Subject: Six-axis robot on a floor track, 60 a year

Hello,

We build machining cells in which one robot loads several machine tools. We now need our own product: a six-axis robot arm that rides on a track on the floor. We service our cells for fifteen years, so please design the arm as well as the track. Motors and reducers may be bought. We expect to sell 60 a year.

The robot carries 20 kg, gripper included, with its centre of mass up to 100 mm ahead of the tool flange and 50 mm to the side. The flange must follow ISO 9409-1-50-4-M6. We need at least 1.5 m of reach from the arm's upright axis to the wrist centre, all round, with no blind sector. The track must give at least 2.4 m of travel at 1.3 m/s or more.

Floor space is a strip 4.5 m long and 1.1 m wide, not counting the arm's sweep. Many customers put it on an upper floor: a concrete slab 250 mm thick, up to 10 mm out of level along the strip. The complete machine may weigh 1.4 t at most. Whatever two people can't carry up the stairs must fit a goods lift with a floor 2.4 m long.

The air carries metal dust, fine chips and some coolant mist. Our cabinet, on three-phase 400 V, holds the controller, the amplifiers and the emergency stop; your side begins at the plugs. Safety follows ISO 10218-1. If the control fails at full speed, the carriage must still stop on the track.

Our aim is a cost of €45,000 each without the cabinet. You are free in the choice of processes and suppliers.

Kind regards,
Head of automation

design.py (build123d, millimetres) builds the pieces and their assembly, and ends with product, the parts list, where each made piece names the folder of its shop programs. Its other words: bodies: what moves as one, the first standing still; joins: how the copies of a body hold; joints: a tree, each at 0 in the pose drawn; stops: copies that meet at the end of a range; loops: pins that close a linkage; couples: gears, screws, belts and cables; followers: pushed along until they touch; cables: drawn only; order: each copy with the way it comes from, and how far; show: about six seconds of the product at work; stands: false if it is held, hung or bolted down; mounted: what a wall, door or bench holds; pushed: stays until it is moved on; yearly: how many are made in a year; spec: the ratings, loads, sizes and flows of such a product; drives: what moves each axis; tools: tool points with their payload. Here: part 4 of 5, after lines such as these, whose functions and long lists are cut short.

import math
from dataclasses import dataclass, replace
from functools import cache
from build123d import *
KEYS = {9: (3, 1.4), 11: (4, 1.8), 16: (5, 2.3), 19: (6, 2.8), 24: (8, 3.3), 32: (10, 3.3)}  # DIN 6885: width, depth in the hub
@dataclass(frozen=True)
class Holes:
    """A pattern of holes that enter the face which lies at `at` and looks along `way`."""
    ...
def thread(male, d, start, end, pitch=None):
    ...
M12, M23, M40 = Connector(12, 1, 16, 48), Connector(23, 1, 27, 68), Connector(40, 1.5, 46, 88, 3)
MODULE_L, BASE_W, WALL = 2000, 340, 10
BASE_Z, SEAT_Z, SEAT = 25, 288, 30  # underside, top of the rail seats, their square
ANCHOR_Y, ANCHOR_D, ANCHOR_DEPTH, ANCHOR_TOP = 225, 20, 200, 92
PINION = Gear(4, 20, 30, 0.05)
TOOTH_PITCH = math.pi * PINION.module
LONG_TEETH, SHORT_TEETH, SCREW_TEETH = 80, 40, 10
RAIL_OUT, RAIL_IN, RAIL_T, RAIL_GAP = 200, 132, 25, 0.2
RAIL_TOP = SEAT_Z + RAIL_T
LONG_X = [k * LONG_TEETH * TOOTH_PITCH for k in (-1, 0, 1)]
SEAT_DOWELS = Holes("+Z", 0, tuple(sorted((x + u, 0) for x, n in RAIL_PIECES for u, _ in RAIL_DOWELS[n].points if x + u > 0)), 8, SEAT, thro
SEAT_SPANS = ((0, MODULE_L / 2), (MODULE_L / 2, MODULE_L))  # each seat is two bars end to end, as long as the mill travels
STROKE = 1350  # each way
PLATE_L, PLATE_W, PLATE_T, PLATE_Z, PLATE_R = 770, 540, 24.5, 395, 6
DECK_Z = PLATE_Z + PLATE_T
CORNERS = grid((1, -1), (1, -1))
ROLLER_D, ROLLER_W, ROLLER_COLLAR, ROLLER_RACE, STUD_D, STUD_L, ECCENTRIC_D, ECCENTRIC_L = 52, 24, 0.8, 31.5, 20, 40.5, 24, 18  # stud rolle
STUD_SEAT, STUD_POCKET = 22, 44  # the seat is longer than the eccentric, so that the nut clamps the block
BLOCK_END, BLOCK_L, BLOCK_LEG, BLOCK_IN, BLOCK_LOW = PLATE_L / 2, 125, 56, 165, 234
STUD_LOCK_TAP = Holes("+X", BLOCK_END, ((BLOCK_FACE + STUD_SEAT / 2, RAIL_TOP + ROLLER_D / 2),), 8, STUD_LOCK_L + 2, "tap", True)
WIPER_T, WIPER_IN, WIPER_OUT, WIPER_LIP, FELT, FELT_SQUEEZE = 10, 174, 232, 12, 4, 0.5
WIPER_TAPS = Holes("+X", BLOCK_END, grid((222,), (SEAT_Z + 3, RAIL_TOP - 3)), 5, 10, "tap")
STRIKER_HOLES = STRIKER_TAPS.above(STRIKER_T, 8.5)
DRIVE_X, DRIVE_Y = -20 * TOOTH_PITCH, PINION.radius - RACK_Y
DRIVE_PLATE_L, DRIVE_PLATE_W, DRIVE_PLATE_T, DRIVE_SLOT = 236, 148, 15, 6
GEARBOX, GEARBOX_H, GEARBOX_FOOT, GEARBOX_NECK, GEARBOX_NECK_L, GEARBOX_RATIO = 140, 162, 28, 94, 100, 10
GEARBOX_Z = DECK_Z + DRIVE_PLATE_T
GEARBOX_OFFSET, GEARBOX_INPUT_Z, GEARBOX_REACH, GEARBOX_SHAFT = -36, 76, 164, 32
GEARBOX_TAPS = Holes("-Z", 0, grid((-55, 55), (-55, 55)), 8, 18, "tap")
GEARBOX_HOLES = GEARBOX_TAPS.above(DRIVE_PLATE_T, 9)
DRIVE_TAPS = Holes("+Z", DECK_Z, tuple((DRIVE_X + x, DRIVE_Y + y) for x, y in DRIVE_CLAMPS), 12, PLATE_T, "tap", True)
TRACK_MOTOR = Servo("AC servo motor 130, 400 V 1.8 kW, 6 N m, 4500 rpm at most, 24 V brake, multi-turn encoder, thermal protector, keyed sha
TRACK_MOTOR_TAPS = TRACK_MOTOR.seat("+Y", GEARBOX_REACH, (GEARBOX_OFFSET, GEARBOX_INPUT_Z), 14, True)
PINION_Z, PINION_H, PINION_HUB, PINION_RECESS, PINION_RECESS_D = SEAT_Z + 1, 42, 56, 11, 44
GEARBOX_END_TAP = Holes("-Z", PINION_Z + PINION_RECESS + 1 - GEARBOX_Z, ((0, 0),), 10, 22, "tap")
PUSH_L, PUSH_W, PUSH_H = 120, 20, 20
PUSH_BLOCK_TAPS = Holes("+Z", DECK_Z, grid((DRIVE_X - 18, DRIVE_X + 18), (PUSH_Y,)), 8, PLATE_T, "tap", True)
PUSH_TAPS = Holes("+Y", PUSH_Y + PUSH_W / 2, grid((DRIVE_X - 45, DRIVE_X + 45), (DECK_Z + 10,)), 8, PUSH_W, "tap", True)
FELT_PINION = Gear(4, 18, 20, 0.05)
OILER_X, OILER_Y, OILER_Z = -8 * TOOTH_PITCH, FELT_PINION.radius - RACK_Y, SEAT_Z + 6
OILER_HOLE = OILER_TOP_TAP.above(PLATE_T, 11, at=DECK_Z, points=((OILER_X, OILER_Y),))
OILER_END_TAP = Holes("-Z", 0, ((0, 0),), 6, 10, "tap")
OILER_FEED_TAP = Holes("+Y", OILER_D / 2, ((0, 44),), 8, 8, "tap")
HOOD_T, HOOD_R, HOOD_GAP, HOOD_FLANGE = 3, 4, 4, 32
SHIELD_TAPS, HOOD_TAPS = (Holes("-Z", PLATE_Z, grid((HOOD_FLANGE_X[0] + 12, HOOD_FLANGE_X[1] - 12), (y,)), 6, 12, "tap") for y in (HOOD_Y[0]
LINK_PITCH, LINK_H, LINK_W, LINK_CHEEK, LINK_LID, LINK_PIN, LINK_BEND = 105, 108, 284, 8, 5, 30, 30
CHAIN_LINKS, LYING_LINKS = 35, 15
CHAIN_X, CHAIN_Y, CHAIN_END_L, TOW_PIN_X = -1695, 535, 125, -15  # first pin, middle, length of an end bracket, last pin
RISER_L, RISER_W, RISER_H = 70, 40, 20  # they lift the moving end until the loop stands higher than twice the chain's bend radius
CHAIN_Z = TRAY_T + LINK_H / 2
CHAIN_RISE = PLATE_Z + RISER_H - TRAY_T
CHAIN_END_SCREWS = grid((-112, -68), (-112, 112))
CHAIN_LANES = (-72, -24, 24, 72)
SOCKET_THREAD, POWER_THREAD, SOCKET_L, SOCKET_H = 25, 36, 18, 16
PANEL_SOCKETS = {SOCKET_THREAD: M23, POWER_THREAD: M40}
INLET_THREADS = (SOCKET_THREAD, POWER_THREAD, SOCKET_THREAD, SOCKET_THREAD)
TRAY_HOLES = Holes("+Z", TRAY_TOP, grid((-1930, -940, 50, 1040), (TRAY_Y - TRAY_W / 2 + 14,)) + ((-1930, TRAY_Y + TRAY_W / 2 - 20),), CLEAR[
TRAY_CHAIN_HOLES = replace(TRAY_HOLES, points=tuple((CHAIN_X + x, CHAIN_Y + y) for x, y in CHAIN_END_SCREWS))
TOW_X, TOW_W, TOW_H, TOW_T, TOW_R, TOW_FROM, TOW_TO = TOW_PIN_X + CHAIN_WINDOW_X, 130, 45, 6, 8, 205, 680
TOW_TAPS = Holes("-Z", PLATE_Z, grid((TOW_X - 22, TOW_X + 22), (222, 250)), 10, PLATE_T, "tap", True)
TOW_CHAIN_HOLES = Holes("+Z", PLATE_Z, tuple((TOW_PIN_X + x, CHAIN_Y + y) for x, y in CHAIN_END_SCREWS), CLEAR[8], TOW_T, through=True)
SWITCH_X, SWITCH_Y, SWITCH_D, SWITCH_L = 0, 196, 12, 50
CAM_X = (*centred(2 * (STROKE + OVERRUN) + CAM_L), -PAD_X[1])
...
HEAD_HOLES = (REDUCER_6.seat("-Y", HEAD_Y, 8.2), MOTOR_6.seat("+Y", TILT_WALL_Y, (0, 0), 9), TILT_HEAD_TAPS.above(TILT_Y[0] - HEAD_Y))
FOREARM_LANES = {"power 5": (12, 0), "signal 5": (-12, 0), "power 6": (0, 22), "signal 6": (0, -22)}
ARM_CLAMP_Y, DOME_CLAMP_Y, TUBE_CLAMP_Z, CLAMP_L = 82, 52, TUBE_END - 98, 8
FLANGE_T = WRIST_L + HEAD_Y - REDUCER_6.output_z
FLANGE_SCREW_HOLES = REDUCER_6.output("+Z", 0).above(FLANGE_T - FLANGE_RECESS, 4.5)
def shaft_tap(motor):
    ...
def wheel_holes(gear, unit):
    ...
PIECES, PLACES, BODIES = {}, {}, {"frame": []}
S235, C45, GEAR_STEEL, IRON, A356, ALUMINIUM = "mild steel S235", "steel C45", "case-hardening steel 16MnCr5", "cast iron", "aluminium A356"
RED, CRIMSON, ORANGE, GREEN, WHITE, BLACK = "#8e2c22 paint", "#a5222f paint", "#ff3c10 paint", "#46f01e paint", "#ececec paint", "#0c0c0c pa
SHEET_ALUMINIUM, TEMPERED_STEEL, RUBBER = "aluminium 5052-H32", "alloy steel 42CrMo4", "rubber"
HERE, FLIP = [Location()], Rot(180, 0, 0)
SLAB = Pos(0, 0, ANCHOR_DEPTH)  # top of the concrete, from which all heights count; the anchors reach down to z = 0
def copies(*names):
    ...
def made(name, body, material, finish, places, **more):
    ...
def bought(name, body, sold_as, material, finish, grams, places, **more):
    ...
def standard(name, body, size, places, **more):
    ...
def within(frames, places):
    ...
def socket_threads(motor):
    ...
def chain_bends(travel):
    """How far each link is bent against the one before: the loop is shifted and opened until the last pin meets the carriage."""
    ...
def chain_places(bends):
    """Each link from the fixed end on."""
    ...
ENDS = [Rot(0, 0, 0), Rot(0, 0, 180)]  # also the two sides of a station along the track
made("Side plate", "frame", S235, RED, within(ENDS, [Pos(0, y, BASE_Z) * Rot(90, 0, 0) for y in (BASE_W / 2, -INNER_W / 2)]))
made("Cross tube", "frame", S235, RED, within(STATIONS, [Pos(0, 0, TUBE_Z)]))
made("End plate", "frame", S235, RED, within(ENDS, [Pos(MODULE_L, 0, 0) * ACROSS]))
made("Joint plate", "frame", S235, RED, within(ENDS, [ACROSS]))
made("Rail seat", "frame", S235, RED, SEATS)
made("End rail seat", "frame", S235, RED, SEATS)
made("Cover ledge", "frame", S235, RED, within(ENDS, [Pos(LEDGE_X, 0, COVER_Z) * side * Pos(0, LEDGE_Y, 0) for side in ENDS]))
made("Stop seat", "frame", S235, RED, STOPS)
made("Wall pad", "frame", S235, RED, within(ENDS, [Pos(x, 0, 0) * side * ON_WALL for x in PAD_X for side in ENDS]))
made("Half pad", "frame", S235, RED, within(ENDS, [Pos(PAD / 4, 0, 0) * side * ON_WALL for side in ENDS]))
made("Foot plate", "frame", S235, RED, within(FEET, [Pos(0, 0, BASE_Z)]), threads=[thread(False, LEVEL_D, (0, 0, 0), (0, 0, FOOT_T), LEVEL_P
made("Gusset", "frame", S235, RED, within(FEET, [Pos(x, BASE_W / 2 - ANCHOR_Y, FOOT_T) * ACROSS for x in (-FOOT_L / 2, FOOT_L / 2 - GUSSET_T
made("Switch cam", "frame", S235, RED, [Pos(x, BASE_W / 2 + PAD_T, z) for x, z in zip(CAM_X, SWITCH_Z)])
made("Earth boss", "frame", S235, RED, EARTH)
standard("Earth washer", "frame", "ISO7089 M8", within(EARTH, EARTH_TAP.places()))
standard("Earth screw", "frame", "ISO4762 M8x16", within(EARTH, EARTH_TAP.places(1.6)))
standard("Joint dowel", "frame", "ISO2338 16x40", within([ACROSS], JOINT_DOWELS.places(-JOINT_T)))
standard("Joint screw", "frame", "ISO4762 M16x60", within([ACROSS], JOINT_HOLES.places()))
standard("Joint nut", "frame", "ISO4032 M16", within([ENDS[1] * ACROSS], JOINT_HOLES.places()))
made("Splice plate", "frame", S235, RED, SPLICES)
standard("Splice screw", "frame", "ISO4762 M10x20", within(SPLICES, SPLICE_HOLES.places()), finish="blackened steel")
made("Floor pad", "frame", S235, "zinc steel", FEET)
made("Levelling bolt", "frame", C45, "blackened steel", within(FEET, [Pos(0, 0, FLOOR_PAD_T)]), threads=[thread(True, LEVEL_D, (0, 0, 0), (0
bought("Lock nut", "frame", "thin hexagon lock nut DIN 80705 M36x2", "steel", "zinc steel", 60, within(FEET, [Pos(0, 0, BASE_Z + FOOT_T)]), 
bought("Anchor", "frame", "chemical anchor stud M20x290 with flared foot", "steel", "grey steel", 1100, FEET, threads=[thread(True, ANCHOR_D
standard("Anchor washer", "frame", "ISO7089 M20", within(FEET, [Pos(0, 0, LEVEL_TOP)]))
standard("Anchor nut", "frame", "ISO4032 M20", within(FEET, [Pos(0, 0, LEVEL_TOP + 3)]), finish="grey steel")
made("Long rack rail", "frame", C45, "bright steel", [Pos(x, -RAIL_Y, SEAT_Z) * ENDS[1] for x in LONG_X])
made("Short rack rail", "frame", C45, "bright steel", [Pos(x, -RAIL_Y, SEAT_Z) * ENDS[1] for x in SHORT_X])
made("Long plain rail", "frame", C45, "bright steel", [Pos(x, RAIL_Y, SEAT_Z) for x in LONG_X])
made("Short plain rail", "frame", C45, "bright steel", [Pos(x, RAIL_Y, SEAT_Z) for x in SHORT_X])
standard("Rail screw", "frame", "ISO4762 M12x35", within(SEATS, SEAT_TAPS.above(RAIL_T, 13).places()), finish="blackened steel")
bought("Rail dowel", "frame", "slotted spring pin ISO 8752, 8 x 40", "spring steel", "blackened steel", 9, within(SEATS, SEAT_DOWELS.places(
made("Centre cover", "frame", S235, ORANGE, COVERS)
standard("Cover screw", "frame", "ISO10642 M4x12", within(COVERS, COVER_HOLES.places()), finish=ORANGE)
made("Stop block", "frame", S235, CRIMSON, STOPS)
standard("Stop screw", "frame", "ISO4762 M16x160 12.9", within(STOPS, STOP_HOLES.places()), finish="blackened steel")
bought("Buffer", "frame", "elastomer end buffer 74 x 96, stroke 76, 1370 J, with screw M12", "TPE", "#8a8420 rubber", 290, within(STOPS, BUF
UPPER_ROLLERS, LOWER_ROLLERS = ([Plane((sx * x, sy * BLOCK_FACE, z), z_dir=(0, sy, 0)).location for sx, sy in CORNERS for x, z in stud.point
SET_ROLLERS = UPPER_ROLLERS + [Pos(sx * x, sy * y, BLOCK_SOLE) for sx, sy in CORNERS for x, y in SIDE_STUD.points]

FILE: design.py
ROLLERS = SET_ROLLERS + LOWER_ROLLERS
ROLLER_BODIES = [f"roller {k + 1}" for k in range(len(ROLLERS))]
WIPERS = [Pos(sx * (BLOCK_END + WIPER_T / 2), 0, SEAT_Z + RAIL_T / 2) * ENDS[sy < 0] for sx, sy in CORNERS]
ROLLER, WIPER = "stud track roller bearing KRE 52, sealed, with eccentric, M20x1.5", "rail wiper box with oiled felt, for a 25 mm flat rail"
FIXED_ROLLER = "stud track roller bearing KR 52, sealed, M20x1.5"
STUD_THREADS = [thread(True, STUD_D, (0, 0, STUD_L), (0, 0, ECCENTRIC_L + 1.5), 1.5)]
made("Carriage plate", "carriage", S235, GREEN, HERE)
made("Right roller block", "carriage", C45, WHITE, ENDS)
made("Left roller block", "carriage", C45, WHITE, ENDS)
standard("Block screw", "carriage", "ISO4762 M10x25", PLATE_BLOCK_HOLES.places(), finish="blackened steel")
standard("Block dowel", "carriage", "ISO2338 8x30", PLATE_BLOCK_DOWELS.places(-PLATE_T - 13))
bought("Roller stud", "carriage", ROLLER, "bearing steel", "bright steel", 240, SET_ROLLERS, threads=STUD_THREADS)
bought("Roller ring", ROLLER_BODIES, ROLLER, "bearing steel", "grey steel", 240, SET_ROLLERS)
bought("Fixed roller stud", "carriage", FIXED_ROLLER, "bearing steel", "bright steel", 220, LOWER_ROLLERS, threads=STUD_THREADS)
bought("Fixed roller ring", ROLLER_BODIES[len(SET_ROLLERS):], FIXED_ROLLER, "bearing steel", "grey steel", 240, LOWER_ROLLERS)
standard("Stud lock screw", "carriage", "ISO4026 M8x16", [Plane((sx * BLOCK_END, sy * y, z), z_dir=(sx, 0, 0)).location for sx, sy in CORNERS for y, z in STUD_LOCK_TAP.points])
standard("Roller washer", "carriage", "ISO7089 M20", within(ROLLERS, [Pos(0, 0, STUD_SEAT)]))
standard("Roller nut", "carriage", "ISO4035 M20x1.5", within(ROLLERS, [Pos(0, 0, STUD_SEAT + 3)]))
bought("Wiper box", "carriage", WIPER, "PA6", "light grey plastic", 25, WIPERS)
bought("Wiper felt", "carriage", WIPER, "felt", "dark grey felt", 2, WIPERS)
standard("Wiper screw", "carriage", "ISO4762 M5x16", [Plane((sx * (BLOCK_END + WIPER_T), sy * y, z), z_dir=(sx, 0, 0)).location for sx, sy in CORNERS for y, z in WIPER_TAPS.points])
made("Striker", "carriage", S235, GREEN, ENDS)
standard("Striker screw", "carriage", "ISO4762 M8x16", within(ENDS, STRIKER_HOLES.places()), finish="blackened steel")
made("Switch bracket", "carriage", S235, BLACK, HERE)
standard("Bracket screw", "carriage", "ISO4762 M8x20", BRACKET_TAPS.places(BRACKET_T))
SWITCHES = SWITCH_HOLES.places(SWITCH_Y - SWITCH_HOLES.at)
bought("Switch", "carriage", "inductive proximity sensor M12x1, 24 V PNP, 4 mm", "brass", "nickel", 30, SWITCHES, threads=[thread(True, SWITCH_D, (0, 0, 0), (0, 0, SWITCH_L), 1)])
standard("Switch nut", "carriage", "ISO4035 M12x1", SWITCH_HOLES.places() + SWITCH_HOLES.places(-BRACKET_T - 6))

# ---- Track drive
DRIVE = Pos(DRIVE_X, DRIVE_Y, GEARBOX_Z)
DRIVE_SHAFT = DRIVE * Rot(0, 0, -90)
DRIVE_MOTOR = DRIVE * Pos(GEARBOX_OFFSET, GEARBOX_REACH, GEARBOX_INPUT_Z) * Rot(90, 0, 0)
PINION_END = Pos(DRIVE_X, DRIVE_Y, PINION_Z + PINION_RECESS) * FLIP
OILER = Pos(OILER_X, OILER_Y, OILER_Z)
HYPOID = "right-angle hypoid servo gearbox 140, 10 to 1, 200 N m, long output neck, keyed shaft"
made("Drive plate", "carriage", S235, WHITE, [DRIVE])
standard("Drive washer", "carriage", "ISO7089 M12", DRIVE_TAPS.places(DRIVE_PLATE_T))
standard("Drive screw", "carriage", "ISO4762 M12x40", DRIVE_TAPS.places(DRIVE_PLATE_T + 2.5))
made("Push block", "carriage", S235, "blackened steel", HERE)
standard("Push block screw", "carriage", "ISO4762 M8x35", PUSH_BLOCK_TAPS.places(PUSH_H))
standard("Push screw", "carriage", "ISO4762 M8x35", PUSH_TAPS.places(10))
standard("Push lock nut", "carriage", "ISO4035 M8", PUSH_TAPS.places())
bought("Gearbox case", "carriage", HYPOID, "aluminium", WHITE, 9500, [DRIVE], threads=GEARBOX_TAPS.threads() + TRACK_MOTOR_TAPS.threads())
bought("Gearbox output", "pinion", HYPOID, "alloy steel", "bright steel", 3800, [DRIVE_SHAFT], threads=GEARBOX_END_TAP.threads())
bought("Gearbox input", "track rotor", HYPOID, "alloy steel", "bright steel", 1400, [DRIVE_MOTOR])
standard("Gearbox screw", "carriage", "ISO4762 M8x20", within([DRIVE], GEARBOX_HOLES.places()))
bought("Track motor stator", "carriage", TRACK_MOTOR.name, "aluminium", WHITE, 0.75 * TRACK_MOTOR.grams, [DRIVE_MOTOR], threads=socket_threads(TRACK_MOTOR))
bought("Track motor rotor", "track rotor", TRACK_MOTOR.name, "steel", "bright steel", 0.25 * TRACK_MOTOR.grams, [DRIVE_MOTOR])
standard("Track motor screw", "carriage", "ISO4762 M8x25", within([DRIVE], TRACK_MOTOR_TAPS.places(TRACK_MOTOR.flange)))
made("Track pinion", "pinion", GEAR_STEEL, "bright steel", [Pos(0, 0, PINION_Z - GEARBOX_Z) * DRIVE_SHAFT])
bought("Pinion washer", "pinion", "shaft end washer 10.5 x 40 x 4", "steel", "blackened steel", 37, [PINION_END])
standard("Pinion screw", "pinion", "ISO7380 M10x20", [PINION_END * Pos(0, 0, 4)])
made("Oiler post", "carriage", C45, "blackened steel", [OILER])
standard("Oiler screw", "carriage", "ISO4762 M10x30", OILER_HOLE.places())
bought("Felt pinion", "felt pinion", "felt lubricating pinion, module 4, 18 teeth", "felt", "dark grey felt", 30, [OILER * Pos(0, 0, 0.2) * Rot(0, 0, -90)])
bought("Felt washer", "carriage", "large washer ISO 7093 M6", "steel", "zinc steel", 3, within([OILER], OILER_END_TAP.places()))
standard("Felt screw", "carriage", "ISO7380 M6x10", within([OILER], OILER_END_TAP.places(1.6)))
bought("Lubricator", "carriage", "gas-driven lubricator cartridge 60 ml, M8", "PA6", "yellow plastic", 130, within([OILER], OILER_FEED_TAP.places()), threads=[thread(True, OILER_FEED_TAP.d, (0, 0, 0), (0, 0, -6))])
made("Pinion hood", "carriage", S235, "zinc steel", HERE)
made("Rack shield", "carriage", S235, "zinc steel", HERE)
standard("Hood screw", "carriage", "ISO4762 M6x12", HOOD_TAPS.places(HOOD_T) + SHIELD_TAPS.places(HOOD_T))

# ---- Cable chain
LINK_BENDS = chain_bends(0)
LINKS = chain_places(LINK_BENDS)

LINK_BODIES = ["frame" if k < LYING_LINKS else f"link {k + 1}" for k in range(len(LINKS))]
FIXED_END, MOVING_END = Pos(CHAIN_X, CHAIN_Y, CHAIN_Z), Pos(TOW_PIN_X, CHAIN_Y, CHAIN_Z + CHAIN_RISE)
INLETS = {d: within([FIXED_END], Holes("-X", -CHAIN_END_L, [(y, 0) for y, size in zip(CHAIN_LANES, INLET_THREADS) if size == d], d, LINK_LID).places()) for d in INLET_THREADS}
CHAIN = "closed cable drag chain 98 x 250, pitch 105, radius 200, with end brackets and their strain-relief clamps"
SOCKET, POWER_SOCKET = "keyed round panel connector socket M23x1, 630 V 20 A, thread M25x1.5", "keyed round panel connector socket M40x1.5, 18 poles and earth, 630 V 20 A, thread M36x1.5"
SIGNAL_SOCKET = "keyed round panel connector socket M23x1, signal insert of {} poles, 150 V 8 A, thread M25x1.5"  # no power plug mates with it
SOCKET_THREADS = {d: [thread(True, d, (0, 0, 0), (0, 0, -SOCKET_L)), plug.coupling(True, Pos(0, 0, SOCKET_H))] for d, plug in PANEL_SOCKETS.items()}
made("Chain tray", "frame", S235, BLACK, HERE)
bought("Floor screw", "frame", "concrete screw anchor 8 x 60, socket head", "steel", "blackened steel", 28, TRAY_HOLES.places() + TRAY_CHAIN_HOLES.places(LINK_LID))
made("Tow arm", "carriage", S235, BLACK, HERE)
standard("Tow screw", "carriage", "ISO4762 M10x25", TOW_TAPS.places(TOW_T))
made("Chain riser", "carriage", S235, BLACK, [Pos(TOW_X, CHAIN_Y + y, PLATE_Z) for _, y in CHAIN_END_SCREWS[:2]])
bought("Chain fixed end", "frame", CHAIN, "PA6-GF30", "#0c0c0c plastic", 1100, [FIXED_END])
bought("Chain link", LINK_BODIES, CHAIN, "PA6-GF30", "#0c0c0c plastic", 720, LINKS)
bought("Chain moving end", "carriage", CHAIN, "PA6-GF30", "#0c0c0c plastic", 1100, [MOVING_END])
bought("Chain cable clamp", ["frame", "carriage"], CHAIN, "PA6-GF30", "#0c0c0c plastic", 150, [FIXED_END, MOVING_END])
standard("Chain screw", "carriage", "ISO4762 M8x45", TOW_CHAIN_HOLES.places(RISER_H + LINK_LID))
standard("Chain nut", "carriage", "ISO7040 M8", within(TOW_CHAIN_HOLES.places(-TOW_T), [FLIP]))
M23_INLETS = {"Inlet socket": SOCKET, "Signal inlet socket": SIGNAL_SOCKET.format(12), "Sensor inlet socket": SIGNAL_SOCKET.format(9)}
for (name, sold_as), place in zip(M23_INLETS.items(), INLETS[SOCKET_THREAD]):
    bought(name, "frame", sold_as, "zinc", "blackened steel", 60, [place], threads=SOCKET_THREADS[SOCKET_THREAD][:1])  # their plugs belong to the cabinet
bought("Inlet nut", "frame", "panel nut M25x1.5", "brass", "nickel", 10, within(INLETS[SOCKET_THREAD], [Pos(0, 0, -LINK_LID - 5)]), threads=[thread(False, SOCKET_THREAD, (0, 0, 0), (0, 0, 5))])
bought("Power inlet socket", "frame", POWER_SOCKET, "zinc", "blackened steel", 180, INLETS[POWER_THREAD], threads=SOCKET_THREADS[POWER_THREAD][:1])
bought("Power inlet nut", "frame", "panel nut M36x1.5", "brass", "nickel", 22, within(INLETS[POWER_THREAD], [Pos(0, 0, -LINK_LID - 5)]), threads=[thread(False, POWER_THREAD, (0, 0, 0), (0, 0, 5))])


# ======== The track's welds, joints and order of assembly

UP, DOWN, RIGHT, LEFT, BACK, FRONT = (0, 0, 1), (0, 0, -1), (1, 0, 0), (-1, 0, 0), (0, 1, 0), (0, -1, 0)


def place_of(copy):
    name, number = copy.rsplit("-", 1)
    return PLACES[name][int(number) - 1]


def axis_of(place, way=UP):
    return tuple(round(v, 6) for v in (place * Pos(*way)).position - place.position)


def put(what, way=UP, travel=100):
    """One step: pieces (all their copies), single copies or groups."""
    names = [what] if isinstance(what, str) else what
    return {"put": [copy for name in names for copy in (copies(name) if name in PLACES else [name])], "from": way, "travel": travel}


def driven_in(*names, travel=60, sense=UP):
    """Steps for copies that go in along their own axis, one step for each direction."""
    ways = {}
    for copy in put(names)["put"]:
        ways.setdefault(axis_of(place_of(copy), sense), []).append(copy)
    return [put(group, way, travel) for way, group in ways.items()]


def group(name, *steps):
    return {"group": name, "steps": list(steps)}


def hinge(name, on, place, **more):
    return {"name": name, "type": "hinge", "on": on, "moves": name, "at": tuple((SLAB * place).position), "axis": axis_of(place), **more}


def of_module(name, module):
    every = copies(name)
    return every[module * len(every) // 2:(module + 1) * len(every) // 2]


def module_welds(module):
    walls, seats, ends, feet = (of_module(name, module) for name in ("Side plate", "Rail seat", "End rail seat", "Foot plate"))
    pairs = [(copy, wall) for name in ("Cross tube", "End plate", "Joint plate") for copy in of_module(name, module) for wall in walls]
    pairs += [(copy, walls[k % 2]) for name in ("Rail seat", "End rail seat", "Wall pad", "Half pad", "Foot plate") for k, copy in enumerate(of_module(name, module))]
    pairs += [(copy, other) for k, copy in enumerate(of_module("Gusset", module)) for other in (feet[k // 2], walls[k // 2 % 2])]
    pairs += [*zip(2 * of_module("Cover ledge", module), seats + ends), *((f"Stop seat-{module + 1}", seat) for seat in ends)]
    pairs += [(cam, min(copies("Wall pad"), key=lambda pad: (place_of(pad).position - place_of(cam).position).length)) for cam in module_cams(module)]
    return [[*pair, "weld"] for pair in pairs]  # MAG fillet welds, stitched along the ledges


def module_cams(module):
    return [copy for copy, x in zip(copies("Switch cam"), CAM_X) if (x < 0) == module]


def seat_under(copy):
    return "Rail seat" if abs(place_of(copy).position.X) < SEAT_SPANS[0][1] else "End rail seat"


def rail_round(copy):
    at = place_of(copy).position
    size = "Long" if abs(at.X) < len(LONG_X) * LONG_TEETH * TOOTH_PITCH / 2 else "Short"
    return min(copies(f"{size} rack rail", f"{size} plain rail"), key=lambda piece: (place_of(piece).position - at).length)


def module_steps(module):
    steps = [put(of_module("Joint plate", module))]
    steps += [put(of_module(name, module), UP, 300) for name in ("Side plate", "Cross tube", "Wall pad", "Half pad", "Foot plate", "Gusset", "Rail seat", "End rail seat", "Stop seat", "Cover ledge", "End plate")]
    return group(f"module {module + 1}", *steps, put(module_cams(module) + copies("Earth boss") * module, BACK))


def roller_steps(n):
    """A side roller's washer and nut come in by the spanner slot."""
    steps, fasteners = driven_in(STUDS[n], RINGS[n], sense=DOWN), (f"Roller washer-{n + 1}", f"Roller nut-{n + 1}")
    if axis_of(ROLLERS[n]) != UP:
        return steps + [step for copy in fasteners for step in driven_in(copy)]
    tip = place_of(STUDS[n]).position + (0, 0, STUD_L + 1)
    return steps + [{"put": [copy], "path": [(0, 0, tip.Z - place_of(copy).position.Z), (0, math.copysign(100, tip.Y), 0)]} for copy in fasteners]


STUDS, RINGS = copies("Roller stud", "Fixed roller stud"), copies("Roller ring", "Fixed roller ring")
# Dowels are m6 in H7 holes and set with retaining compound; they and their holes are drawn at the nominal size
TRACK_JOINS = [*module_welds(0), *module_welds(1), ["Earth boss-1", "Side plate-4", "weld"],
               *([pin, other, "press"] for k, pin in enumerate(copies("Rail dowel")) for other in (f"{seat_under(pin)}-{k // len(SEAT_DOWELS.points) + 1}", rail_round(pin))),
               *([pin, "Carriage plate-1", "press"] for pin in copies("Block dowel")), *([pin, "Joint plate-1", "press"] for pin in copies("Joint dowel"))]
TRACK_JOINTS = [
    {"name": "track", "type": "slide", "on": "frame", "moves": "carriage", "at": (0, 0, ANCHOR_DEPTH + RAIL_TOP), "axis": RIGHT, "range": [-STROKE, STROKE]},
    hinge("pinion", "carriage", DRIVE), hinge("track rotor", "carriage", DRIVE_MOTOR), hinge("felt pinion", "carriage", OILER),
    *(hinge(body, "carriage", place) for body, place in zip(ROLLER_BODIES, ROLLERS)),
    *(hinge(LINK_BODIES[k], LINK_BODIES[k - 1], LINKS[k] * Rot(90, 0, 0), range=[-LINK_BENDS[k], LINK_BEND - LINK_BENDS[k]], limp=True) for k in range(LYING_LINKS, len(LINKS))),
]
TRACK_COUPLES = [
    {"follows": "pinion", "drive": "track", "ratio": -math.degrees(1 / PINION.radius), "between": ["Track pinion-1", "Long rack rail-2"]},
    {"follows": "track rotor", "drive": "pinion", "ratio": GEARBOX_RATIO, "between": ["Gearbox input-1", "Gearbox output-1"], "unit": True},
    {"follows": "felt pinion", "drive": "track", "ratio": -math.degrees(1 / FELT_PINION.radius), "between": ["Felt pinion-1", "Long rack rail-2"]},
    *({"follows": body, "drive": "track", "friction": True, "between": [ring, "Long plain rail-2" if place.position.Y > 0 else "Long rack rail-2"]}
      for body, ring, place in zip(ROLLER_BODIES, RINGS, ROLLERS)),
]
TRACK_ORDER = [
    module_steps(0), module_steps(1),
    group("base", put("@module 1"), put("Joint dowel", LEFT), put("@module 2", LEFT), put("Joint screw", RIGHT, 70), put("Joint nut", LEFT, 30), *driven_in("Splice plate"), *driven_in("Splice screw"),
          put("Lock nut"), put("Levelling bolt"), put("Earth washer", BACK), put("Earth screw", BACK)),
    put("Anchor"), put("Floor pad"), put("@base", UP, 150), put("Anchor washer"), put("Anchor nut"),
    *(put(copy) for copy in copies("Long rack rail", "Short rack rail", "Long plain rail", "Short plain rail")), put("Rail screw"), put("Rail dowel"),
    put("Centre cover-1"), put("Centre cover-2"), put("Cover screw"),
    *(group(f"block {k + 1}", put(housing), *(step for n in range(k, len(ROLLERS), len(CORNERS)) for step in roller_steps(n)))
      for k, housing in enumerate(("Right roller block-1", "Left roller block-2", "Left roller block-1", "Right roller block-2"))),
    group("carriage", put("Carriage plate"), *(put(f"@block {k + 1}", DOWN) for k in range(4)), put("Block dowel"), put("Block screw"),
          put("Striker-1", RIGHT), put("Striker-2", LEFT), *driven_in("Striker screw"),
          put("Oiler post", DOWN), put("Oiler screw"), put("Felt pinion", DOWN), put("Felt washer", DOWN), put("Felt screw", DOWN),
          put(["Pinion hood", "Rack shield"], DOWN), put("Hood screw", DOWN), put("Lubricator", BACK, 60), put("Tow arm", DOWN), put("Tow screw", DOWN)),
    put("@carriage", RIGHT, MODULE_L + PLATE_L), *driven_in("Stud lock screw"),
    put(["Wiper box-1", "Wiper felt-1", "Wiper box-3", "Wiper felt-3"], BACK), put(["Wiper box-2", "Wiper felt-2", "Wiper box-4", "Wiper felt-4"], FRONT), *driven_in("Wiper screw"),
    group("switches", put("Switch bracket"), put("Switch", BACK), put(copies("Switch nut")[:3], BACK), put(copies("Switch nut")[3:], FRONT)),
    put("@switches", BACK), put("Bracket screw", DOWN, 30),
    *(group(f"adjuster {k}", put(f"Push screw-{k}"), put(f"Push lock nut-{k}", FRONT)) for k in (1, 2)),
    put("Push block"), put("Push block screw"), put("@adjuster 1", BACK, 40), put("@adjuster 2", BACK, 40),
    group("drive", put(["Gearbox case", "Gearbox output", "Gearbox input"]), put("Drive plate", DOWN, 160), put("Gearbox screw", DOWN),
          put("Track pinion", DOWN), put("Pinion washer", DOWN), put("Pinion screw", DOWN), put(["Track motor stator", "Track motor rotor"], BACK), put("Track motor screw", BACK)),
    put("@drive", UP, 200), put("Drive washer", UP, 5), put("Drive screw", UP, 45),
    put("Stop block"), put("Stop screw", UP, 200), *driven_in("Buffer"),
    put("Chain tray", BACK, 400), put("Chain riser"),
    put(["Chain fixed end", "Chain moving end"]), put("Floor screw", UP, 170), put("Chain screw", UP, 160), put("Chain nut", DOWN, 20),
    put([*M23_INLETS, "Power inlet socket"], LEFT), put(["Inlet nut", "Power inlet nut"], RIGHT, 200), put("Chain cable clamp", RIGHT),
    *({"put": [link], "in_place": "opened"} for link in copies("Chain link")),  # each link's cheeks are sprung over the pins of the one before
]


# ======== Parts list of the arm
# The flanges and screws of the four gear cases are closed with liquid gasket, which is not drawn
# With screws of class 12.9, friction alone holds each reducer's output at 1.7 times its peak torque or more

def seated(frame, way, at, centre=(0, 0)):
    """A place on a face of a link, looking out of it."""
    return frame * Holes(way, at, (centre,), 0, 0).places()[0]


def meshed(place, other, offset=0.0):
    """That place, turned about its axis until its x points at the other gear, and on by offset."""
    seen = (place.inverse() * other).position
    return place * Rot(0, 0, math.degrees(math.atan2(seen.Y, seen.X)) + offset)


def on(frame, holes, lift=0.0):
    return within([frame], holes.places(lift))


ARM = Pos(ARM_X, 0, DECK_Z)
LOWER = ARM * Pos(0, *SHOULDER) * Rot(-LEAN, 0, 0)
UPPER = LOWER * Pos(0, *ELBOW_AT) * Rot(LEAN, 0, 0)
FOREARM = seated(UPPER, "-Y", FOREARM_Y, FOREARM_AXIS)
WRIST = UPPER * Pos(0, -FOREARM_L, ELBOW_RISE)
FLANGE = seated(WRIST, "-Y", FLANGE_T - WRIST_L)
GEARING = {1: seated(ARM, "-Z", TURRET_SEAT), 2: seated(ARM, "-X", SHOULDER_SEAT, SHOULDER), 3: seated(UPPER, "-X", ELBOW_SEAT),
           4: seated(UPPER, "-Y", NOSE_SEAT, FOREARM_AXIS), 5: seated(WRIST, "-X", WRIST_SIDE + REDUCER_5.flange), 6: seated(WRIST, "-Y", HEAD_Y)}
MOTORS = {1: seated(ARM, "-Z", TURRET_TOP, MOTOR_1_AT), 2: seated(ARM, "-X", SHOULDER_MOTOR_X, SHOULDER), 3: seated(UPPER, "-X", 0, MOTOR_3_AT),
          4: seated(UPPER, "-Y", HOUSING_Y[0], MOTOR_4_AT), 5: seated(WRIST, "+X", WRIST_SIDE, MOTOR_5_AT), 6: seated(WRIST, "-Y", TILT_WALL_Y)}
SPUR_PAIRS = {1: ("Turret", WHEEL_1, PINION_1), 3: ("Elbow", WHEEL_3, PINION_3), 4: ("Forearm", WHEEL_4, PINION_4)}
OUTPUTS = {**GEARING, 2: seated(LOWER, "-X", SHOULDER_SEAT), 3: seated(LOWER, "-X", ELBOW_SEAT, ELBOW_AT)}
INPUTS = {**GEARING, **{n: meshed(GEARING[n], MOTORS[n], 180 / gear.teeth) for n, (_, gear, _) in SPUR_PAIRS.items()}}
ROTORS = {**MOTORS, **{n: meshed(MOTORS[n], GEARING[n]) for n in SPUR_PAIRS}}
WHEELS = {n: INPUTS[n] * Pos(0, 0, unit.input_z + GEAR_SPIGOT) * FLIP for n, unit in zip(SPUR_PAIRS, (REDUCER_1, REDUCER_3, REDUCER_4))}
SHAFT_ENDS = [ROTORS[n] * Pos(0, 0, motor.shaft_length + 1) for n, motor in zip(SPUR_PAIRS, (MOTOR_1, MOTOR_3, MOTOR_4))]
PULLEYS = [seated(WRIST, "+X", PULLEY_X, centre) for centre in ((0, 0), MOTOR_5_AT)]
WRIST_SIDES = [WRIST, WRIST * Rot(0, 180, 0)]
BOARD, UNIT = seated(ARM, "-Y", BOARD_Y, BOARD_AT), seated(ARM, "-Y", BOARD_Y, UNIT_AT)
EARTH_LUG = on(ARM, BOX_EARTH_TAP)[0] * Rot(0, 0, 180)
WHITE_PLASTIC, DARK = "#ececec plastic", "#38383c paint"
BEARING = "sealed thin ball bearing 6809, 45 x 58 x 7"

# ---- Base and axis 1
made("Arm base", "carriage", IRON, WHITE, [ARM])
standard("Arm screw", "carriage", "ISO4762 M16x50", on(ARM, BASE_FEET))
standard("Arm dowel", "carriage", "ISO2338 12x30", ARM_DOWELS.places(-19))
made("Connector box", "carriage", A356, WHITE, [ARM])
standard("Box screw", "carriage", "ISO4762 M6x25", on(ARM, BOX_HOLES))
bought("Power socket", "carriage", POWER_SOCKET, "zinc", "blackened steel", 180, on(ARM, BOX_SOCKETS[0]), threads=SOCKET_THREADS[POWER_THREAD])
bought("Signal socket", "carriage", M23_INLETS["Signal inlet socket"], "zinc", "blackened steel", 60, on(ARM, BOX_SOCKETS[1]), threads=SOCKET_THREADS[SOCKET_THREAD])
bought("Earth lug", "carriage", "crimp ring terminal M5, 4-6 mm2", "copper", "tin", 1.6, [EARTH_LUG])
standard("Lug screw", "carriage", "ISO4762 M5x8", on(ARM, BOX_EARTH_TAP, LUG_T))
bought("Brake button", "carriage", "sealed panel push button M19 x 1, momentary, recessed in a guard collar, 24 V 2 A", "stainless steel 304", "stainless steel", 18, on(ARM, BUTTON_TAPS), threads=[thread(True, BUTTON_TAPS.d, (0, 0, 0), (0, 0, -BUTTON_L))])
made("Brake board", "carriage", "FR4", "green plastic", [BOARD])
standard("Board screw", "carriage", "ISO4762 M3x8", on(BOARD, BOARD_HOLES))
bought("Measuring unit", "carriage", "resolver measuring unit for six axes, 24 V 6 W, with back-up battery and eight keyed M12 sockets", "ABS", "grey plastic", 350, [UNIT],
       threads=[M12.coupling(True, tip) for tip in UNIT_SOCKETS])
standard("Unit screw", "carriage", "ISO4762 M4x10", on(UNIT, UNIT_HOLES))
made("Turret", "axis 1", IRON, WHITE, [ARM])
made("Turret sleeve", "axis 1", C45, "bright steel", [seated(ARM, "-Z", GEAR_ROOM[1] + SLEEVE_1[4])])
bought("Reducer 1 case", "axis 1", REDUCER_1.name, "alloy steel", "grey steel", REDUCER_1.grams[0], [GEARING[1]])
bought("Reducer 1 output", "carriage", REDUCER_1.name, "bearing steel", "bright steel", REDUCER_1.grams[1], [OUTPUTS[1]], threads=REDUCER_1.output("+Z", REDUCER_1.output_z).threads())
bought("Reducer 1 input", "input 1", REDUCER_1.name, "alloy steel", "bright steel", REDUCER_1.grams[2], [INPUTS[1]], threads=REDUCER_1.input(REDUCER_1.input_z).threads())
standard("Case 1 screw", "axis 1", "ISO4762 M10x40 12.9", on(ARM, TURRET_TAPS[0], REDUCER_1.flange))
standard("Output 1 screw", "carriage", "ISO4762 M12x40 12.9", on(ARM, BASE_OUTPUT_HOLES))
bought("Output 1 dowel", "carriage", f"shouldered diamond locating pin, head {DIAMOND_D} x {DIAMOND_L}, shank {DIAMOND_SHANK} p6 x {DIAMOND_SHANK_L}, hardened and ground",
       "steel", "bright steel", 8, on(ARM, BASE_OUTPUT_PIN))
bought("Motor 1 stator", "axis 1", MOTOR_1.name, "aluminium", DARK, 0.75 * MOTOR_1.grams, [MOTORS[1]], threads=socket_threads(MOTOR_1))
bought("Motor 1 rotor", "rotor 1", MOTOR_1.name, "steel", "bright steel", 0.25 * MOTOR_1.grams, [ROTORS[1]], threads=shaft_tap(MOTOR_1).threads())
standard("Motor 1 screw", "axis 1", "ISO4762 M8x22", on(ARM, TURRET_TAPS[1], MOTOR_1.flange))
made("Turret pinion", "rotor 1", TEMPERED_STEEL, "bright steel", [ROTORS[1] * Pos(0, 0, SHAFT_SHOULDER)])
made("Turret wheel", "input 1", TEMPERED_STEEL, "bright steel", [WHEELS[1]])
standard("Turret wheel screw", "input 1", "ISO4762 M5x16", on(WHEELS[1], wheel_holes(WHEEL_1, REDUCER_1)))

# ---- Axis 2 and the lower arm
bought("Reducer 2 case", "axis 1", REDUCER_2.name, "alloy steel", "grey steel", REDUCER_2.grams[0], [GEARING[2]])
bought("Reducer 2 output", "axis 2", REDUCER_2.name, "bearing steel", "bright steel", REDUCER_2.grams[1], [OUTPUTS[2]], threads=REDUCER_2.output("+Z", REDUCER_2.output_z).threads())
bought("Reducer 2 input", "rotor 2", REDUCER_2.name, "alloy steel", "bright steel", REDUCER_2.grams[2], [INPUTS[2]])
standard("Case 2 screw", "axis 1", "ISO4762 M10x40 12.9", on(ARM, TURRET_TAPS[2], REDUCER_2.flange))
standard("Output 2 screw", "axis 2", "ISO4762 M12x35 12.9", on(LOWER, SHOULDER_HOLES))
standard("Output 2 dowel", "axis 2", "ISO2338 10x20", on(OUTPUTS[2], REDUCER_2.pin("+Z", REDUCER_2.output_z), -10))
bought("Motor 2 stator", "axis 1", MOTOR_2.name, "aluminium", "#b8b8bc paint", 0.75 * MOTOR_2.grams, [MOTORS[2]], threads=socket_threads(MOTOR_2))
bought("Motor 2 rotor", "rotor 2", MOTOR_2.name, "steel", "bright steel", 0.25 * MOTOR_2.grams, [ROTORS[2]])
standard("Motor 2 screw", "axis 1", "ISO4762 M10x30", on(ARM, TURRET_TAPS[3], MOTOR_2.flange))
made("Lower arm", "axis 2", IRON, WHITE, [LOWER])
made("Shoulder cap", "axis 2", ALUMINIUM, WHITE, [seated(LOWER, "-X", ARM_FACE)])
made("Elbow cap", "axis 2", ALUMINIUM, WHITE, [seated(LOWER, "-X", ARM_FACE, ELBOW_AT)])
standard("Cap screw", "axis 2", "ISO7380 M4x10", on(LOWER, SHOULDER_CAP_TAPS, CAP_RIM) + on(LOWER, ELBOW_CAP_TAPS, CAP_RIM))
made("Arm cover", "axis 2", SHEET_ALUMINIUM, WHITE, [LOWER])
made("Cable strap", "axis 2", SHEET_ALUMINIUM, DARK, [LOWER])
made("Cable guard", "axis 2", SHEET_ALUMINIUM, WHITE, [LOWER])

standard("Guard screw", "axis 2", "ISO7380 M6x12", [place for taps in (ARM_COVER_TAPS, CABLE_GUARD_TAPS, CABLE_STRAP_TAPS) for place in on(LOWER, taps, GUARD_T)])

# ---- Axis 3 and the elbow
made("Elbow housing", "axis 3", A356, WHITE, [UPPER])
made("Elbow sleeve", "axis 3", C45, "bright steel", [seated(UPPER, "-X", ELBOW_BORES[0][1] + SLEEVE_3[4])])
made("Elbow lid", "axis 3", "ASA", WHITE_PLASTIC, [UPPER])
standard("Lid screw", "axis 3", "ISO4762 M4x16", on(UPPER, LID_TAPS, 6))
bought("Reducer 3 case", "axis 3", REDUCER_3.name, "alloy steel", "grey steel", REDUCER_3.grams[0], [GEARING[3]])
bought("Reducer 3 output", "axis 2", REDUCER_3.name, "bearing steel", "bright steel", REDUCER_3.grams[1], [OUTPUTS[3]], threads=REDUCER_3.output("+Z", REDUCER_3.output_z).threads())
bought("Reducer 3 input", "input 3", REDUCER_3.name, "alloy steel", "bright steel", REDUCER_3.grams[2], [INPUTS[3]], threads=REDUCER_3.input(REDUCER_3.input_z).threads())
standard("Case 3 screw", "axis 3", "ISO4762 M6x30 12.9", on(UPPER, HOUSING_TAPS[0], REDUCER_3.flange))
standard("Output 3 screw", "axis 2", "ISO4762 M8x30 12.9", on(LOWER, ELBOW_HOLES))
standard("Output 3 dowel", "axis 2", "ISO2338 6x12", on(OUTPUTS[3], REDUCER_3.pin("+Z", REDUCER_3.output_z), -6))
bought("Motor 3 stator", "axis 3", MOTOR_3.name, "aluminium", DARK, 0.75 * MOTOR_3.grams, [MOTORS[3]], threads=socket_threads(MOTOR_3))
bought("Motor 3 rotor", "rotor 3", MOTOR_3.name, "steel", "bright steel", 0.25 * MOTOR_3.grams, [ROTORS[3]], threads=shaft_tap(MOTOR_3).threads())
standard("Motor 3 screw", "axis 3", "ISO4762 M6x20", on(UPPER, HOUSING_TAPS[1], MOTOR_3.flange))
made("Elbow pinion", "rotor 3", TEMPERED_STEEL, "bright steel", [ROTORS[3] * Pos(0, 0, SHAFT_SHOULDER)])
made("Elbow wheel", "input 3", TEMPERED_STEEL, "bright steel", [WHEELS[3]])
standard("Elbow wheel screw", "input 3", "ISO4762 M5x16", on(WHEELS[3], wheel_holes(WHEEL_3, REDUCER_3)))

# ---- Axis 4 and the forearm
made("Motor plate", "axis 3", ALUMINIUM, "#707074 paint", [UPPER])
made("Nose", "axis 3", A356, WHITE, [UPPER])
standard("Nose screw", "axis 3", "ISO4762 M10x45", on(UPPER, NOSE_HOLES[0]))
standard("Nose top screw", "axis 3", "ISO4762 M6x30", on(UPPER, NOSE_TOP_HOLES))
standard("Nose dowel", "axis 3", "ISO2338 6x30", on(UPPER, NOSE_DOWELS, -9))
bought("Reducer 4 case", "axis 3", REDUCER_4.name, "alloy steel", "grey steel", REDUCER_4.grams[0], [GEARING[4]])
bought("Reducer 4 output", "axis 4", REDUCER_4.name, "bearing steel", "bright steel", REDUCER_4.grams[1], [OUTPUTS[4]], threads=REDUCER_4.output("+Z", REDUCER_4.output_z).threads())
bought("Reducer 4 input", "input 4", REDUCER_4.name, "alloy steel", "bright steel", REDUCER_4.grams[2], [INPUTS[4]], threads=REDUCER_4.input(REDUCER_4.input_z).threads())
standard("Case 4 screw", "axis 3", "ISO4762 M5x20 12.9", on(UPPER, NOSE_HOLES[2], REDUCER_4.flange))
standard("Output 4 screw", "axis 4", "ISO4762 M5x22 12.9", on(FOREARM, HUB_HOLES))
standard("Output 4 dowel", "axis 4", "ISO2338 5x10", on(OUTPUTS[4], REDUCER_4.pin("+Z", REDUCER_4.output_z), -5))
bought("Motor 4 stator", "axis 3", MOTOR_4.name, "aluminium", DARK, 0.75 * MOTOR_4.grams, [MOTORS[4]], threads=socket_threads(MOTOR_4))
bought("Motor 4 rotor", "rotor 4", MOTOR_4.name, "steel", "bright steel", 0.25 * MOTOR_4.grams, [ROTORS[4]], threads=shaft_tap(MOTOR_4).threads())
standard("Motor 4 screw", "axis 3", "ISO4762 M5x18", on(UPPER, MOTOR_4_TAPS, MOTOR_4.flange))
made("Forearm pinion", "rotor 4", TEMPERED_STEEL, "bright steel", [ROTORS[4] * Pos(0, 0, SHAFT_SHOULDER)])
made("Forearm wheel", "input 4", TEMPERED_STEEL, "bright steel", [WHEELS[4]])
standard("Forearm wheel screw", "input 4", "ISO4762 M4x12", on(WHEELS[4], wheel_holes(WHEEL_4, REDUCER_4)))
bought("Shaft washer", [f"rotor {n}" for n in SPUR_PAIRS], "shaft end washer 6.4 x 25 x 2", "steel", "blackened steel", 7, SHAFT_ENDS)
standard("Shaft screw", [f"rotor {n}" for n in SPUR_PAIRS], "ISO7380 M6x16", within(SHAFT_ENDS, [Pos(0, 0, 2)]))
made("Forearm hub", "axis 4", ALUMINIUM, WHITE, [FOREARM])
made("Forearm sleeve", "axis 4", C45, "bright steel", [seated(FOREARM, "-Z", SLEEVE_4[4])])
made("Forearm tube", "axis 4", ALUMINIUM, WHITE, [FOREARM])
standard("Tube screw", "axis 4", "ISO4762 M6x22", on(FOREARM, TUBE_HOLES[0]) + on(FOREARM, TUBE_HOLES[1]))
standard("Tube dowel", "axis 4", "ISO2338 5x10", [place for holes in TUBE_PINS for place in on(FOREARM, holes, -5)])

# ---- Axis 5
made("Wrist housing", "axis 4", A356, WHITE, [WRIST])
made("Wrist cover", "axis 4", "ASA", WHITE_PLASTIC, WRIST_SIDES)
standard("Wrist cover screw", "axis 4", "ISO4762 M4x16", within(WRIST_SIDES, WRIST_COVER_TAPS.places(8)))
standard("Wrist rim screw", "axis 4", "ISO4762 M3x16", within(WRIST_SIDES, WRIST_RIM_TAPS.places(WRIST_RIM_SEAT)))
made("Motor slide", "axis 4", S235, "zinc steel", [WRIST])
standard("Slide screw", "axis 4", "ISO4762 M4x12", on(WRIST, SLIDE_TAPS, SLIDE_T))
bought("Reducer 5 case", "axis 4", REDUCER_5.name, "alloy steel", "grey steel", REDUCER_5.grams[0], [GEARING[5]])
bought("Reducer 5 output", "axis 5", REDUCER_5.name, "bearing steel", "bright steel", REDUCER_5.grams[1], [OUTPUTS[5]], threads=REDUCER_5.output("+Z", REDUCER_5.output_z).threads())
bought("Reducer 5 input", "input 5", REDUCER_5.name, "alloy steel", "bright steel", REDUCER_5.grams[2], [INPUTS[5]])
standard("Case 5 screw", "axis 4", "ISO4762 M4x16 12.9", on(WRIST, REDUCER_5_TAPS, REDUCER_5.flange))
standard("Output 5 screw", "axis 5", "ISO4762 M5x12 12.9", on(WRIST, TILT_HOLES))
standard("Output 5 dowel", "axis 5", "ISO2338 5x10", on(OUTPUTS[5], REDUCER_5.pin("+Z", REDUCER_5.output_z), -5))
bought("Motor 5 stator", "axis 4", MOTOR_5.name, "aluminium", DARK, 0.75 * MOTOR_5.grams, [MOTORS[5]], threads=socket_threads(MOTOR_5))
bought("Motor 5 rotor", "rotor 5", MOTOR_5.name, "steel", "bright steel", 0.25 * MOTOR_5.grams, [ROTORS[5]])
standard("Motor 5 screw", "axis 4", "ISO4762 M4x10", on(WRIST, MOTOR_5_TAPS, MOTOR_5.flange))
bought("Pulley", ["input 5", "rotor 5"], "timing pulley HTD 3M, 30 teeth, 9 mm belt, bore 11, keyway, no hub", "aluminium 6061", "aluminium", 18, PULLEYS, threads=PULLEY_TAP.threads())
standard("Pulley screw", ["input 5", "rotor 5"], "ISO4026 M3x5", within(PULLEYS, replace(PULLEY_TAP, at=MOTOR_5.shaft / 2 + KEYS[MOTOR_5.shaft][1] - 0.3).places(5)))
bought("Belt", "axis 4", "timing belt round-tooth 3 mm, 9 wide, endless, 360 long, 120 teeth", "rubber", "black rubber", 7, [PULLEYS[0] * Pos(0, 0, PULLEY_L / 2)])
made("Wrist stub", "axis 4", C45, "blackened steel", [seated(WRIST, "-X", -WRIST_SIDE)])
standard("Stub screw", "axis 4", "ISO4762 M4x12", on(WRIST, STUB_TAPS, STUB_FLANGE))
bought("Bearing inner ring", "axis 4", BEARING, "bearing steel", "bright steel", 16, [seated(WRIST, "+X", -TILT_W / 2)])
bought("Bearing outer ring", "axis 5", BEARING, "bearing steel", "bright steel", 24, [seated(WRIST, "+X", -TILT_W / 2)])

# ---- Axis 6
made("Tilt housing", "axis 5", ALUMINIUM, "#8c8c90 paint", [WRIST])
made("Tilt head", "axis 5", ALUMINIUM, "#8c8c90 paint", [WRIST])
standard("Head screw", "axis 5", "ISO4762 M5x22", on(WRIST, HEAD_HOLES[2]))
made("Tilt cap", "axis 5", "ASA", WHITE_PLASTIC, [WRIST])
standard("Tilt cap screw", "axis 5", "ISO4762 M3x12", on(WRIST, TILT_CAP_TAPS, 6))
bought("Reducer 6 case", "axis 5", REDUCER_6.name, "alloy steel", "grey steel", REDUCER_6.grams[0], [GEARING[6]])
bought("Reducer 6 output", "axis 6", REDUCER_6.name, "bearing steel", "bright steel", REDUCER_6.grams[1], [OUTPUTS[6]], threads=REDUCER_6.output("+Z", REDUCER_6.output_z).threads())
bought("Reducer 6 input", "rotor 6", REDUCER_6.name, "alloy steel", "bright steel", REDUCER_6.grams[2], [INPUTS[6]])
standard("Case 6 screw", "axis 5", "ISO4762 M4x14 12.9", on(WRIST, HEAD_HOLES[0], REDUCER_6.flange))
standard("Output 6 screw", "axis 6", "ISO4762 M4x12 12.9", on(FLANGE, FLANGE_SCREW_HOLES))
standard("Output 6 dowel", "axis 6", "ISO2338 5x10", on(OUTPUTS[6], REDUCER_6.pin("+Z", REDUCER_6.output_z), -5))
bought("Motor 6 stator", "axis 5", MOTOR_6.name, "aluminium", DARK, 0.75 * MOTOR_6.grams, [MOTORS[6]])
bought("Motor 6 rotor", "rotor 6", MOTOR_6.name, "steel", "bright steel", 0.25 * MOTOR_6.grams, [ROTORS[6]])
standard("Motor 6 screw", "axis 5", "ISO4762 M4x14", on(WRIST, HEAD_HOLES[1], MOTOR_6.flange))
made("Tool flange", "axis 6", C45, "blackened steel", [FLANGE])

# ---- Plugs
CARRIERS = {1: "axis 1", 2: "axis 1", 3: "axis 3", 4: "axis 3", 5: "axis 4", 6: "axis 5"}  # the link that holds each motor
PLUG_BODIES = {**CARRIERS, 6: "axis 4"}
LEAD_SOCKETS = {name: FOREARM * Pos(*FOREARM_LANES[name], TUBE_CLAMP_Z - 15) for name in ("power 6", "signal 6")}
PLUGS = {**{f"{kind} {n}": MOTORS[n] * tip for n, servo in enumerate((MOTOR_1, MOTOR_2, MOTOR_3, MOTOR_4, MOTOR_5), 1) for kind, (_, tip) in zip(("power", "signal"), MOTOR_SOCKETS[servo])},
         **{name: place * Pos(0, 0, M12.length) for name, place in LEAD_SOCKETS.items()}}
TRACK_PLUG, UNIT_PLUGS, ARM_PLUGS = DRIVE_MOTOR * MOTOR_SOCKETS[TRACK_MOTOR][0][1], within([UNIT], UNIT_SOCKETS), [on(ARM, socket, SOCKET_H)[0] for socket in BOX_SOCKETS]
POWER_M12, SIGNAL_M12 = "keyed round connector {} M12, S-coded, 3 poles and earth, 630 V 12 A", "keyed round connector {} M12, A-coded, 12 poles, 30 V 1.5 A"
bought("Power plug", "carriage", "keyed round connector plug M40, 18 poles and earth, 630 V 20 A", "zinc", "nickel", 320, ARM_PLUGS[:1], threads=[M40.coupling(False)])
bought("Large plug", ["carriage", "axis 1", "axis 1", "axis 3"], "keyed round connector plug M23, 630 V 20 A", "zinc", "nickel", 110,
       [TRACK_PLUG, *(PLUGS[f"power {n}"] for n in (1, 2, 3))], threads=[M23.coupling(False)])
bought("Arm signal plug", "carriage", "keyed round connector plug M23, signal insert of 12 poles, 150 V 8 A", "zinc", "nickel", 110, ARM_PLUGS[1:], threads=[M23.coupling(False)])
bought("Small plug", [PLUG_BODIES[n] for n in (4, 5, 6)], POWER_M12.format("plug"), "PA6", "black plastic", 20, [PLUGS[f"power {n}"] for n in (4, 5, 6)], threads=[M12.coupling(False)])
bought("Signal plug", [*PLUG_BODIES.values()] + len(UNIT_PLUGS) * ["carriage"], SIGNAL_M12.format("plug"), "PA6", "black plastic", 18,
       [PLUGS[f"signal {n}"] for n in PLUG_BODIES] + UNIT_PLUGS, threads=[M12.coupling(False)])
for name, sold_as, place in zip(("Power lead socket", "Signal lead socket"), (POWER_M12, SIGNAL_M12), LEAD_SOCKETS.values()):
    bought(name, "axis 4", sold_as.format("cable socket"), "PA6", "black plastic", 18, [place], threads=[M12.coupling(True, Pos(0, 0, M12.length))])
INSERT = "slit rubber cable clamp insert {} x 8"
bought("Turret cable clamp", "axis 1", INSERT.format(SLEEVE_1[2]), "rubber", "black rubber", 15, [seated(ARM, "+Z", GEAR_ROOM[1] + SLEEVE_1[4])])
bought("Arm cable clamp", "axis 2", INSERT.format(ARM_CABLE_HOLE.d), "rubber", "black rubber", 8, [seated(LOWER, "-Y", ARM_CLAMP_Y, ARM_CABLE_HOLE.points[0])])
bought("Forearm cable clamp", "axis 4", INSERT.format(TUBE_BORE), "rubber", "black rubber", 42, [FOREARM * Pos(0, 0, TUBE_CLAMP_Z)])
bought("Dome grommet", "axis 3", INSERT.format(DOME_HOLE.d), "rubber", "black rubber", 4, [seated(UPPER, "+Y", DOME_CLAMP_Y, DOME_HOLE.points[0])])

# ---- Seals, oil plugs and gaskets
SEAL = "rotary shaft seal {} x {} x {}, type A, NBR"
bought("Turret seal", "carriage", SEAL.format(*SEAL_1), "rubber", "black rubber", 24, [seated(ARM, "+Z", BASE_BORES[1][1])])
bought("Elbow seal", "axis 2", SEAL.format(*SEAL_3), "rubber", "black rubber", 11, [seated(LOWER, "+X", ELBOW_HUB_BORES[2][1], ELBOW_AT)])
bought("Forearm seal", "axis 3", SEAL.format(*SEAL_4), "rubber", "black rubber", 7, [seated(UPPER, "-Y", MOTOR_PLATE_BORES[0][1], FOREARM_AXIS)])
bought("Oil plug", 4 * ["axis 1"] + 4 * ["axis 3"], "screw plug DIN 908 M14x1.5, hexagon socket 6, with captive NBR seal", "steel", "zinc steel", 19,
       [place for frame, ports in ((ARM, TURRET_PORTS), (UPPER, HOUSING_PORTS + NOSE_PORTS)) for port in ports for place in on(frame, port)], threads=[thread(True, 14, (0, 0, 0), (0, 0, -12))])
made("Box gasket", "carriage", RUBBER, "black rubber", [ARM])
made("Lid gasket", "axis 3", RUBBER, "black rubber", [UPPER])
made("Wrist gasket", "axis 4", RUBBER, "black rubber", WRIST_SIDES)
made("Tilt gasket", "axis 5", RUBBER, "black rubber", [WRIST])

# ---- End stops of axes 1 to 3
STOP_PIN_AXIS = seated(ARM, "+Y", STOP_PIN_Y, STOP_PIN_AT)
DAMPER = "polyurethane stop buffer {} x {}, 92 Shore A, stud M{}x{}"
made("Stop pin", "stop pin", C45, WHITE, [ARM * Pos(0, STOP_PIN_Y, STOP_PIN_AT[1])])
standard("Stop pin axle", "carriage", "ISO2338 16x40", [STOP_PIN_AXIS * Pos(0, 0, STOP_PIN_T / 2 - 20)])
standard("Stop pin washer", "carriage", "DIN137 M16", [STOP_PIN_AXIS * Pos(0, 0, STOP_PIN_T + 0.1)])
bought("Stop bush", "axis 1", "polyurethane buffer bush 16 x 36 x 24 with steel core, 92 Shore A", "TPE", "black rubber", 45, on(ARM, STOP_BUSH_TAP))
standard("Stop bush screw", "axis 1", "ISO4762 M16x45 12.9", on(ARM, STOP_BUSH_TAP, STOP_BUSH_L))
for name, size, taps, grams in (("Shoulder damper", SHOULDER_DAMPER, SHOULDER_DAMPER_TAPS, 40), ("Elbow damper", ELBOW_DAMPER, ELBOW_DAMPER_TAPS, 15)):
    bought(name, "axis 2", DAMPER.format(*size), "TPE", "black rubber", grams, [on(LOWER, tap)[0] for tap in taps], threads=[thread(True, size[2], (0, 0, 0), (0, 0, -size[3]))])


# ======== The arm's joints and order of assembly

def reducer(n):
    return [f"Reducer {n} {part}" for part in ("case", "output", "input")]


def motor(n):
    return [f"Motor {n} stator", f"Motor {n} rotor"]


def from_beside(screws, frame, lift):
    """Steps for screws round the axis of a frame that are brought in sideways and then driven along it."""
    return [{"put": [copy], "path": [axis_of(place_of(copy), (0, 0, lift)), axis_of(frame, (seen.X, seen.Y, 0))]}
            for copy in screws for seen in [((SLAB * frame).inverse() * place_of(copy)).position]]


def geared(n):
    """The wheel goes on its reducer and the pinion on its motor, at the bench."""
    name, k = SPUR_PAIRS[n][0], list(SPUR_PAIRS).index(n) + 1
    dowel = driven_in(f"Output {n} dowel") if n in DOWELLED_OUTPUTS else []
    return [group(f"reducer {n}", put(reducer(n)), *dowel, *driven_in(f"{name} wheel"), *driven_in(f"{name} wheel screw")),
            group(f"motor {n}", put(motor(n)), *driven_in(f"{name} pinion"), *driven_in(f"Shaft washer-{k}"), *driven_in(f"Shaft screw-{k}"))]


RATIOS = dict(enumerate((unit.ratio for unit in (REDUCER_1, REDUCER_2, REDUCER_3, REDUCER_4, REDUCER_5, REDUCER_6)), 1))
DOWELLED_OUTPUTS = (2, 3, 4, 5, 6)  # the pin of axis 1 is pressed into the base, its lands along the bolt circle, and the reducer slips over it
ARM_JOINS = [["Turret sleeve-1", "Turret-1", "press"], ["Elbow sleeve-1", "Elbow housing-1", "press"], ["Forearm sleeve-1", "Forearm hub-1", "press"],
             *([f"{name} cable clamp-1", f"{bore}-1", "press"] for name, bore in (("Turret", "Turret"), ("Arm", "Lower arm"), ("Forearm", "Forearm tube"))),
             ["Dome grommet-1", "Elbow housing-1", "press"], *([socket, "Forearm cable clamp-1", "press"] for socket in copies("Power lead socket", "Signal lead socket")),
             ["Turret seal-1", "Arm base-1", "press"], ["Elbow seal-1", "Lower arm-1", "press"], ["Forearm seal-1", "Motor plate-1", "press"],
             ["Bearing inner ring-1", "Wrist stub-1", "press"], ["Stop pin axle-1", "Arm base-1", "press"], ["Output 1 dowel-1", "Arm base-1", "press"],
             *([f"Output {n} dowel-1", f"Reducer {n} output-1", "press"] for n in DOWELLED_OUTPUTS), *([pin, "Forearm tube-1", "press"] for pin in copies("Tube dowel")),
             *([pin, "Carriage plate-1", "press"] for pin in copies("Arm dowel")), *([pin, "Motor plate-1", "press"] for pin in copies("Nose dowel"))]
ARM_JOINTS = [
    hinge("axis 1", "carriage", seated(ARM, "+Z", BASE_SEAT), range=[-180, 180]),
    hinge("axis 2", "axis 1", seated(LOWER, "+X", SHOULDER_SEAT), range=[end + LEAN for end in SHOULDER_RANGE]),
    hinge("axis 3", "axis 2", seated(UPPER, "+X", ELBOW_SEAT), range=[end - LEAN for end in ELBOW_RANGE]),
    hinge("axis 4", "axis 3", FOREARM, range=[-400, 400]),
    hinge("axis 5", "axis 4", seated(WRIST, "+X", 0), range=[-120, 120]),
    hinge("axis 6", "axis 5", FLANGE, range=[-400, 400]),
    *(hinge(f"input {n}", CARRIERS[n], GEARING[n] * FLIP if n == 5 else GEARING[n]) for n in (1, 3, 4, 5)),
    *(hinge(f"rotor {n}", link, MOTORS[n]) for n, link in CARRIERS.items()),
    hinge("stop pin", "carriage", STOP_PIN_AXIS, range=[-STOP_PIN_SWING, STOP_PIN_SWING], holds_by=["Stop pin washer-1", "Stop pin-1"]),
]
ARM_COUPLES = [
    *({"follows": f"rotor {n}" if n in (2, 6) else f"input {n}", "drive": f"axis {n}", "ratio": ratio if n == 2 else -ratio,
       "between": [f"Reducer {n} input-1", f"Reducer {n} {'case' if n in (1, 3) else 'output'}-1"], "unit": True} for n, ratio in RATIOS.items()),
    *({"follows": f"rotor {n}", "drive": f"input {n}", "ratio": -large.teeth / small.teeth, "between": [f"{name} pinion-1", f"{name} wheel-1"]} for n, (name, large, small) in SPUR_PAIRS.items()),
    {"follows": "rotor 5", "drive": "input 5", "between": ["Pulley-2", "Pulley-1"], "belt": "Belt-1"},
]
# The belt is an endless one, laid on both pulleys with the slide slack and then tightened, where the order says wound
ARM_ORDER = [
    *geared(1), *geared(3), *geared(4), *(group(f"reducer {n}", put(reducer(n)), *driven_in(f"Output {n} dowel")) for n in (2, 5, 6)),
    group("belt drive", put("Motor slide"), put(motor(5), LEFT), put("Motor 5 screw", LEFT, 130)),
    group("tilt", put("Tilt housing"), put("Tilt gasket", BACK), put("Tilt cap", BACK), put("Tilt cap screw", BACK)),
    group("stub", put("Wrist stub"), put(["Bearing outer ring", "Bearing inner ring"], RIGHT)),
    group("head", put("Tilt head"), put(motor(6), BACK), put("Motor 6 screw", BACK), put("@reducer 6", FRONT), put("Case 6 screw", FRONT), put("Tool flange", FRONT), put("Output 6 screw", FRONT)),
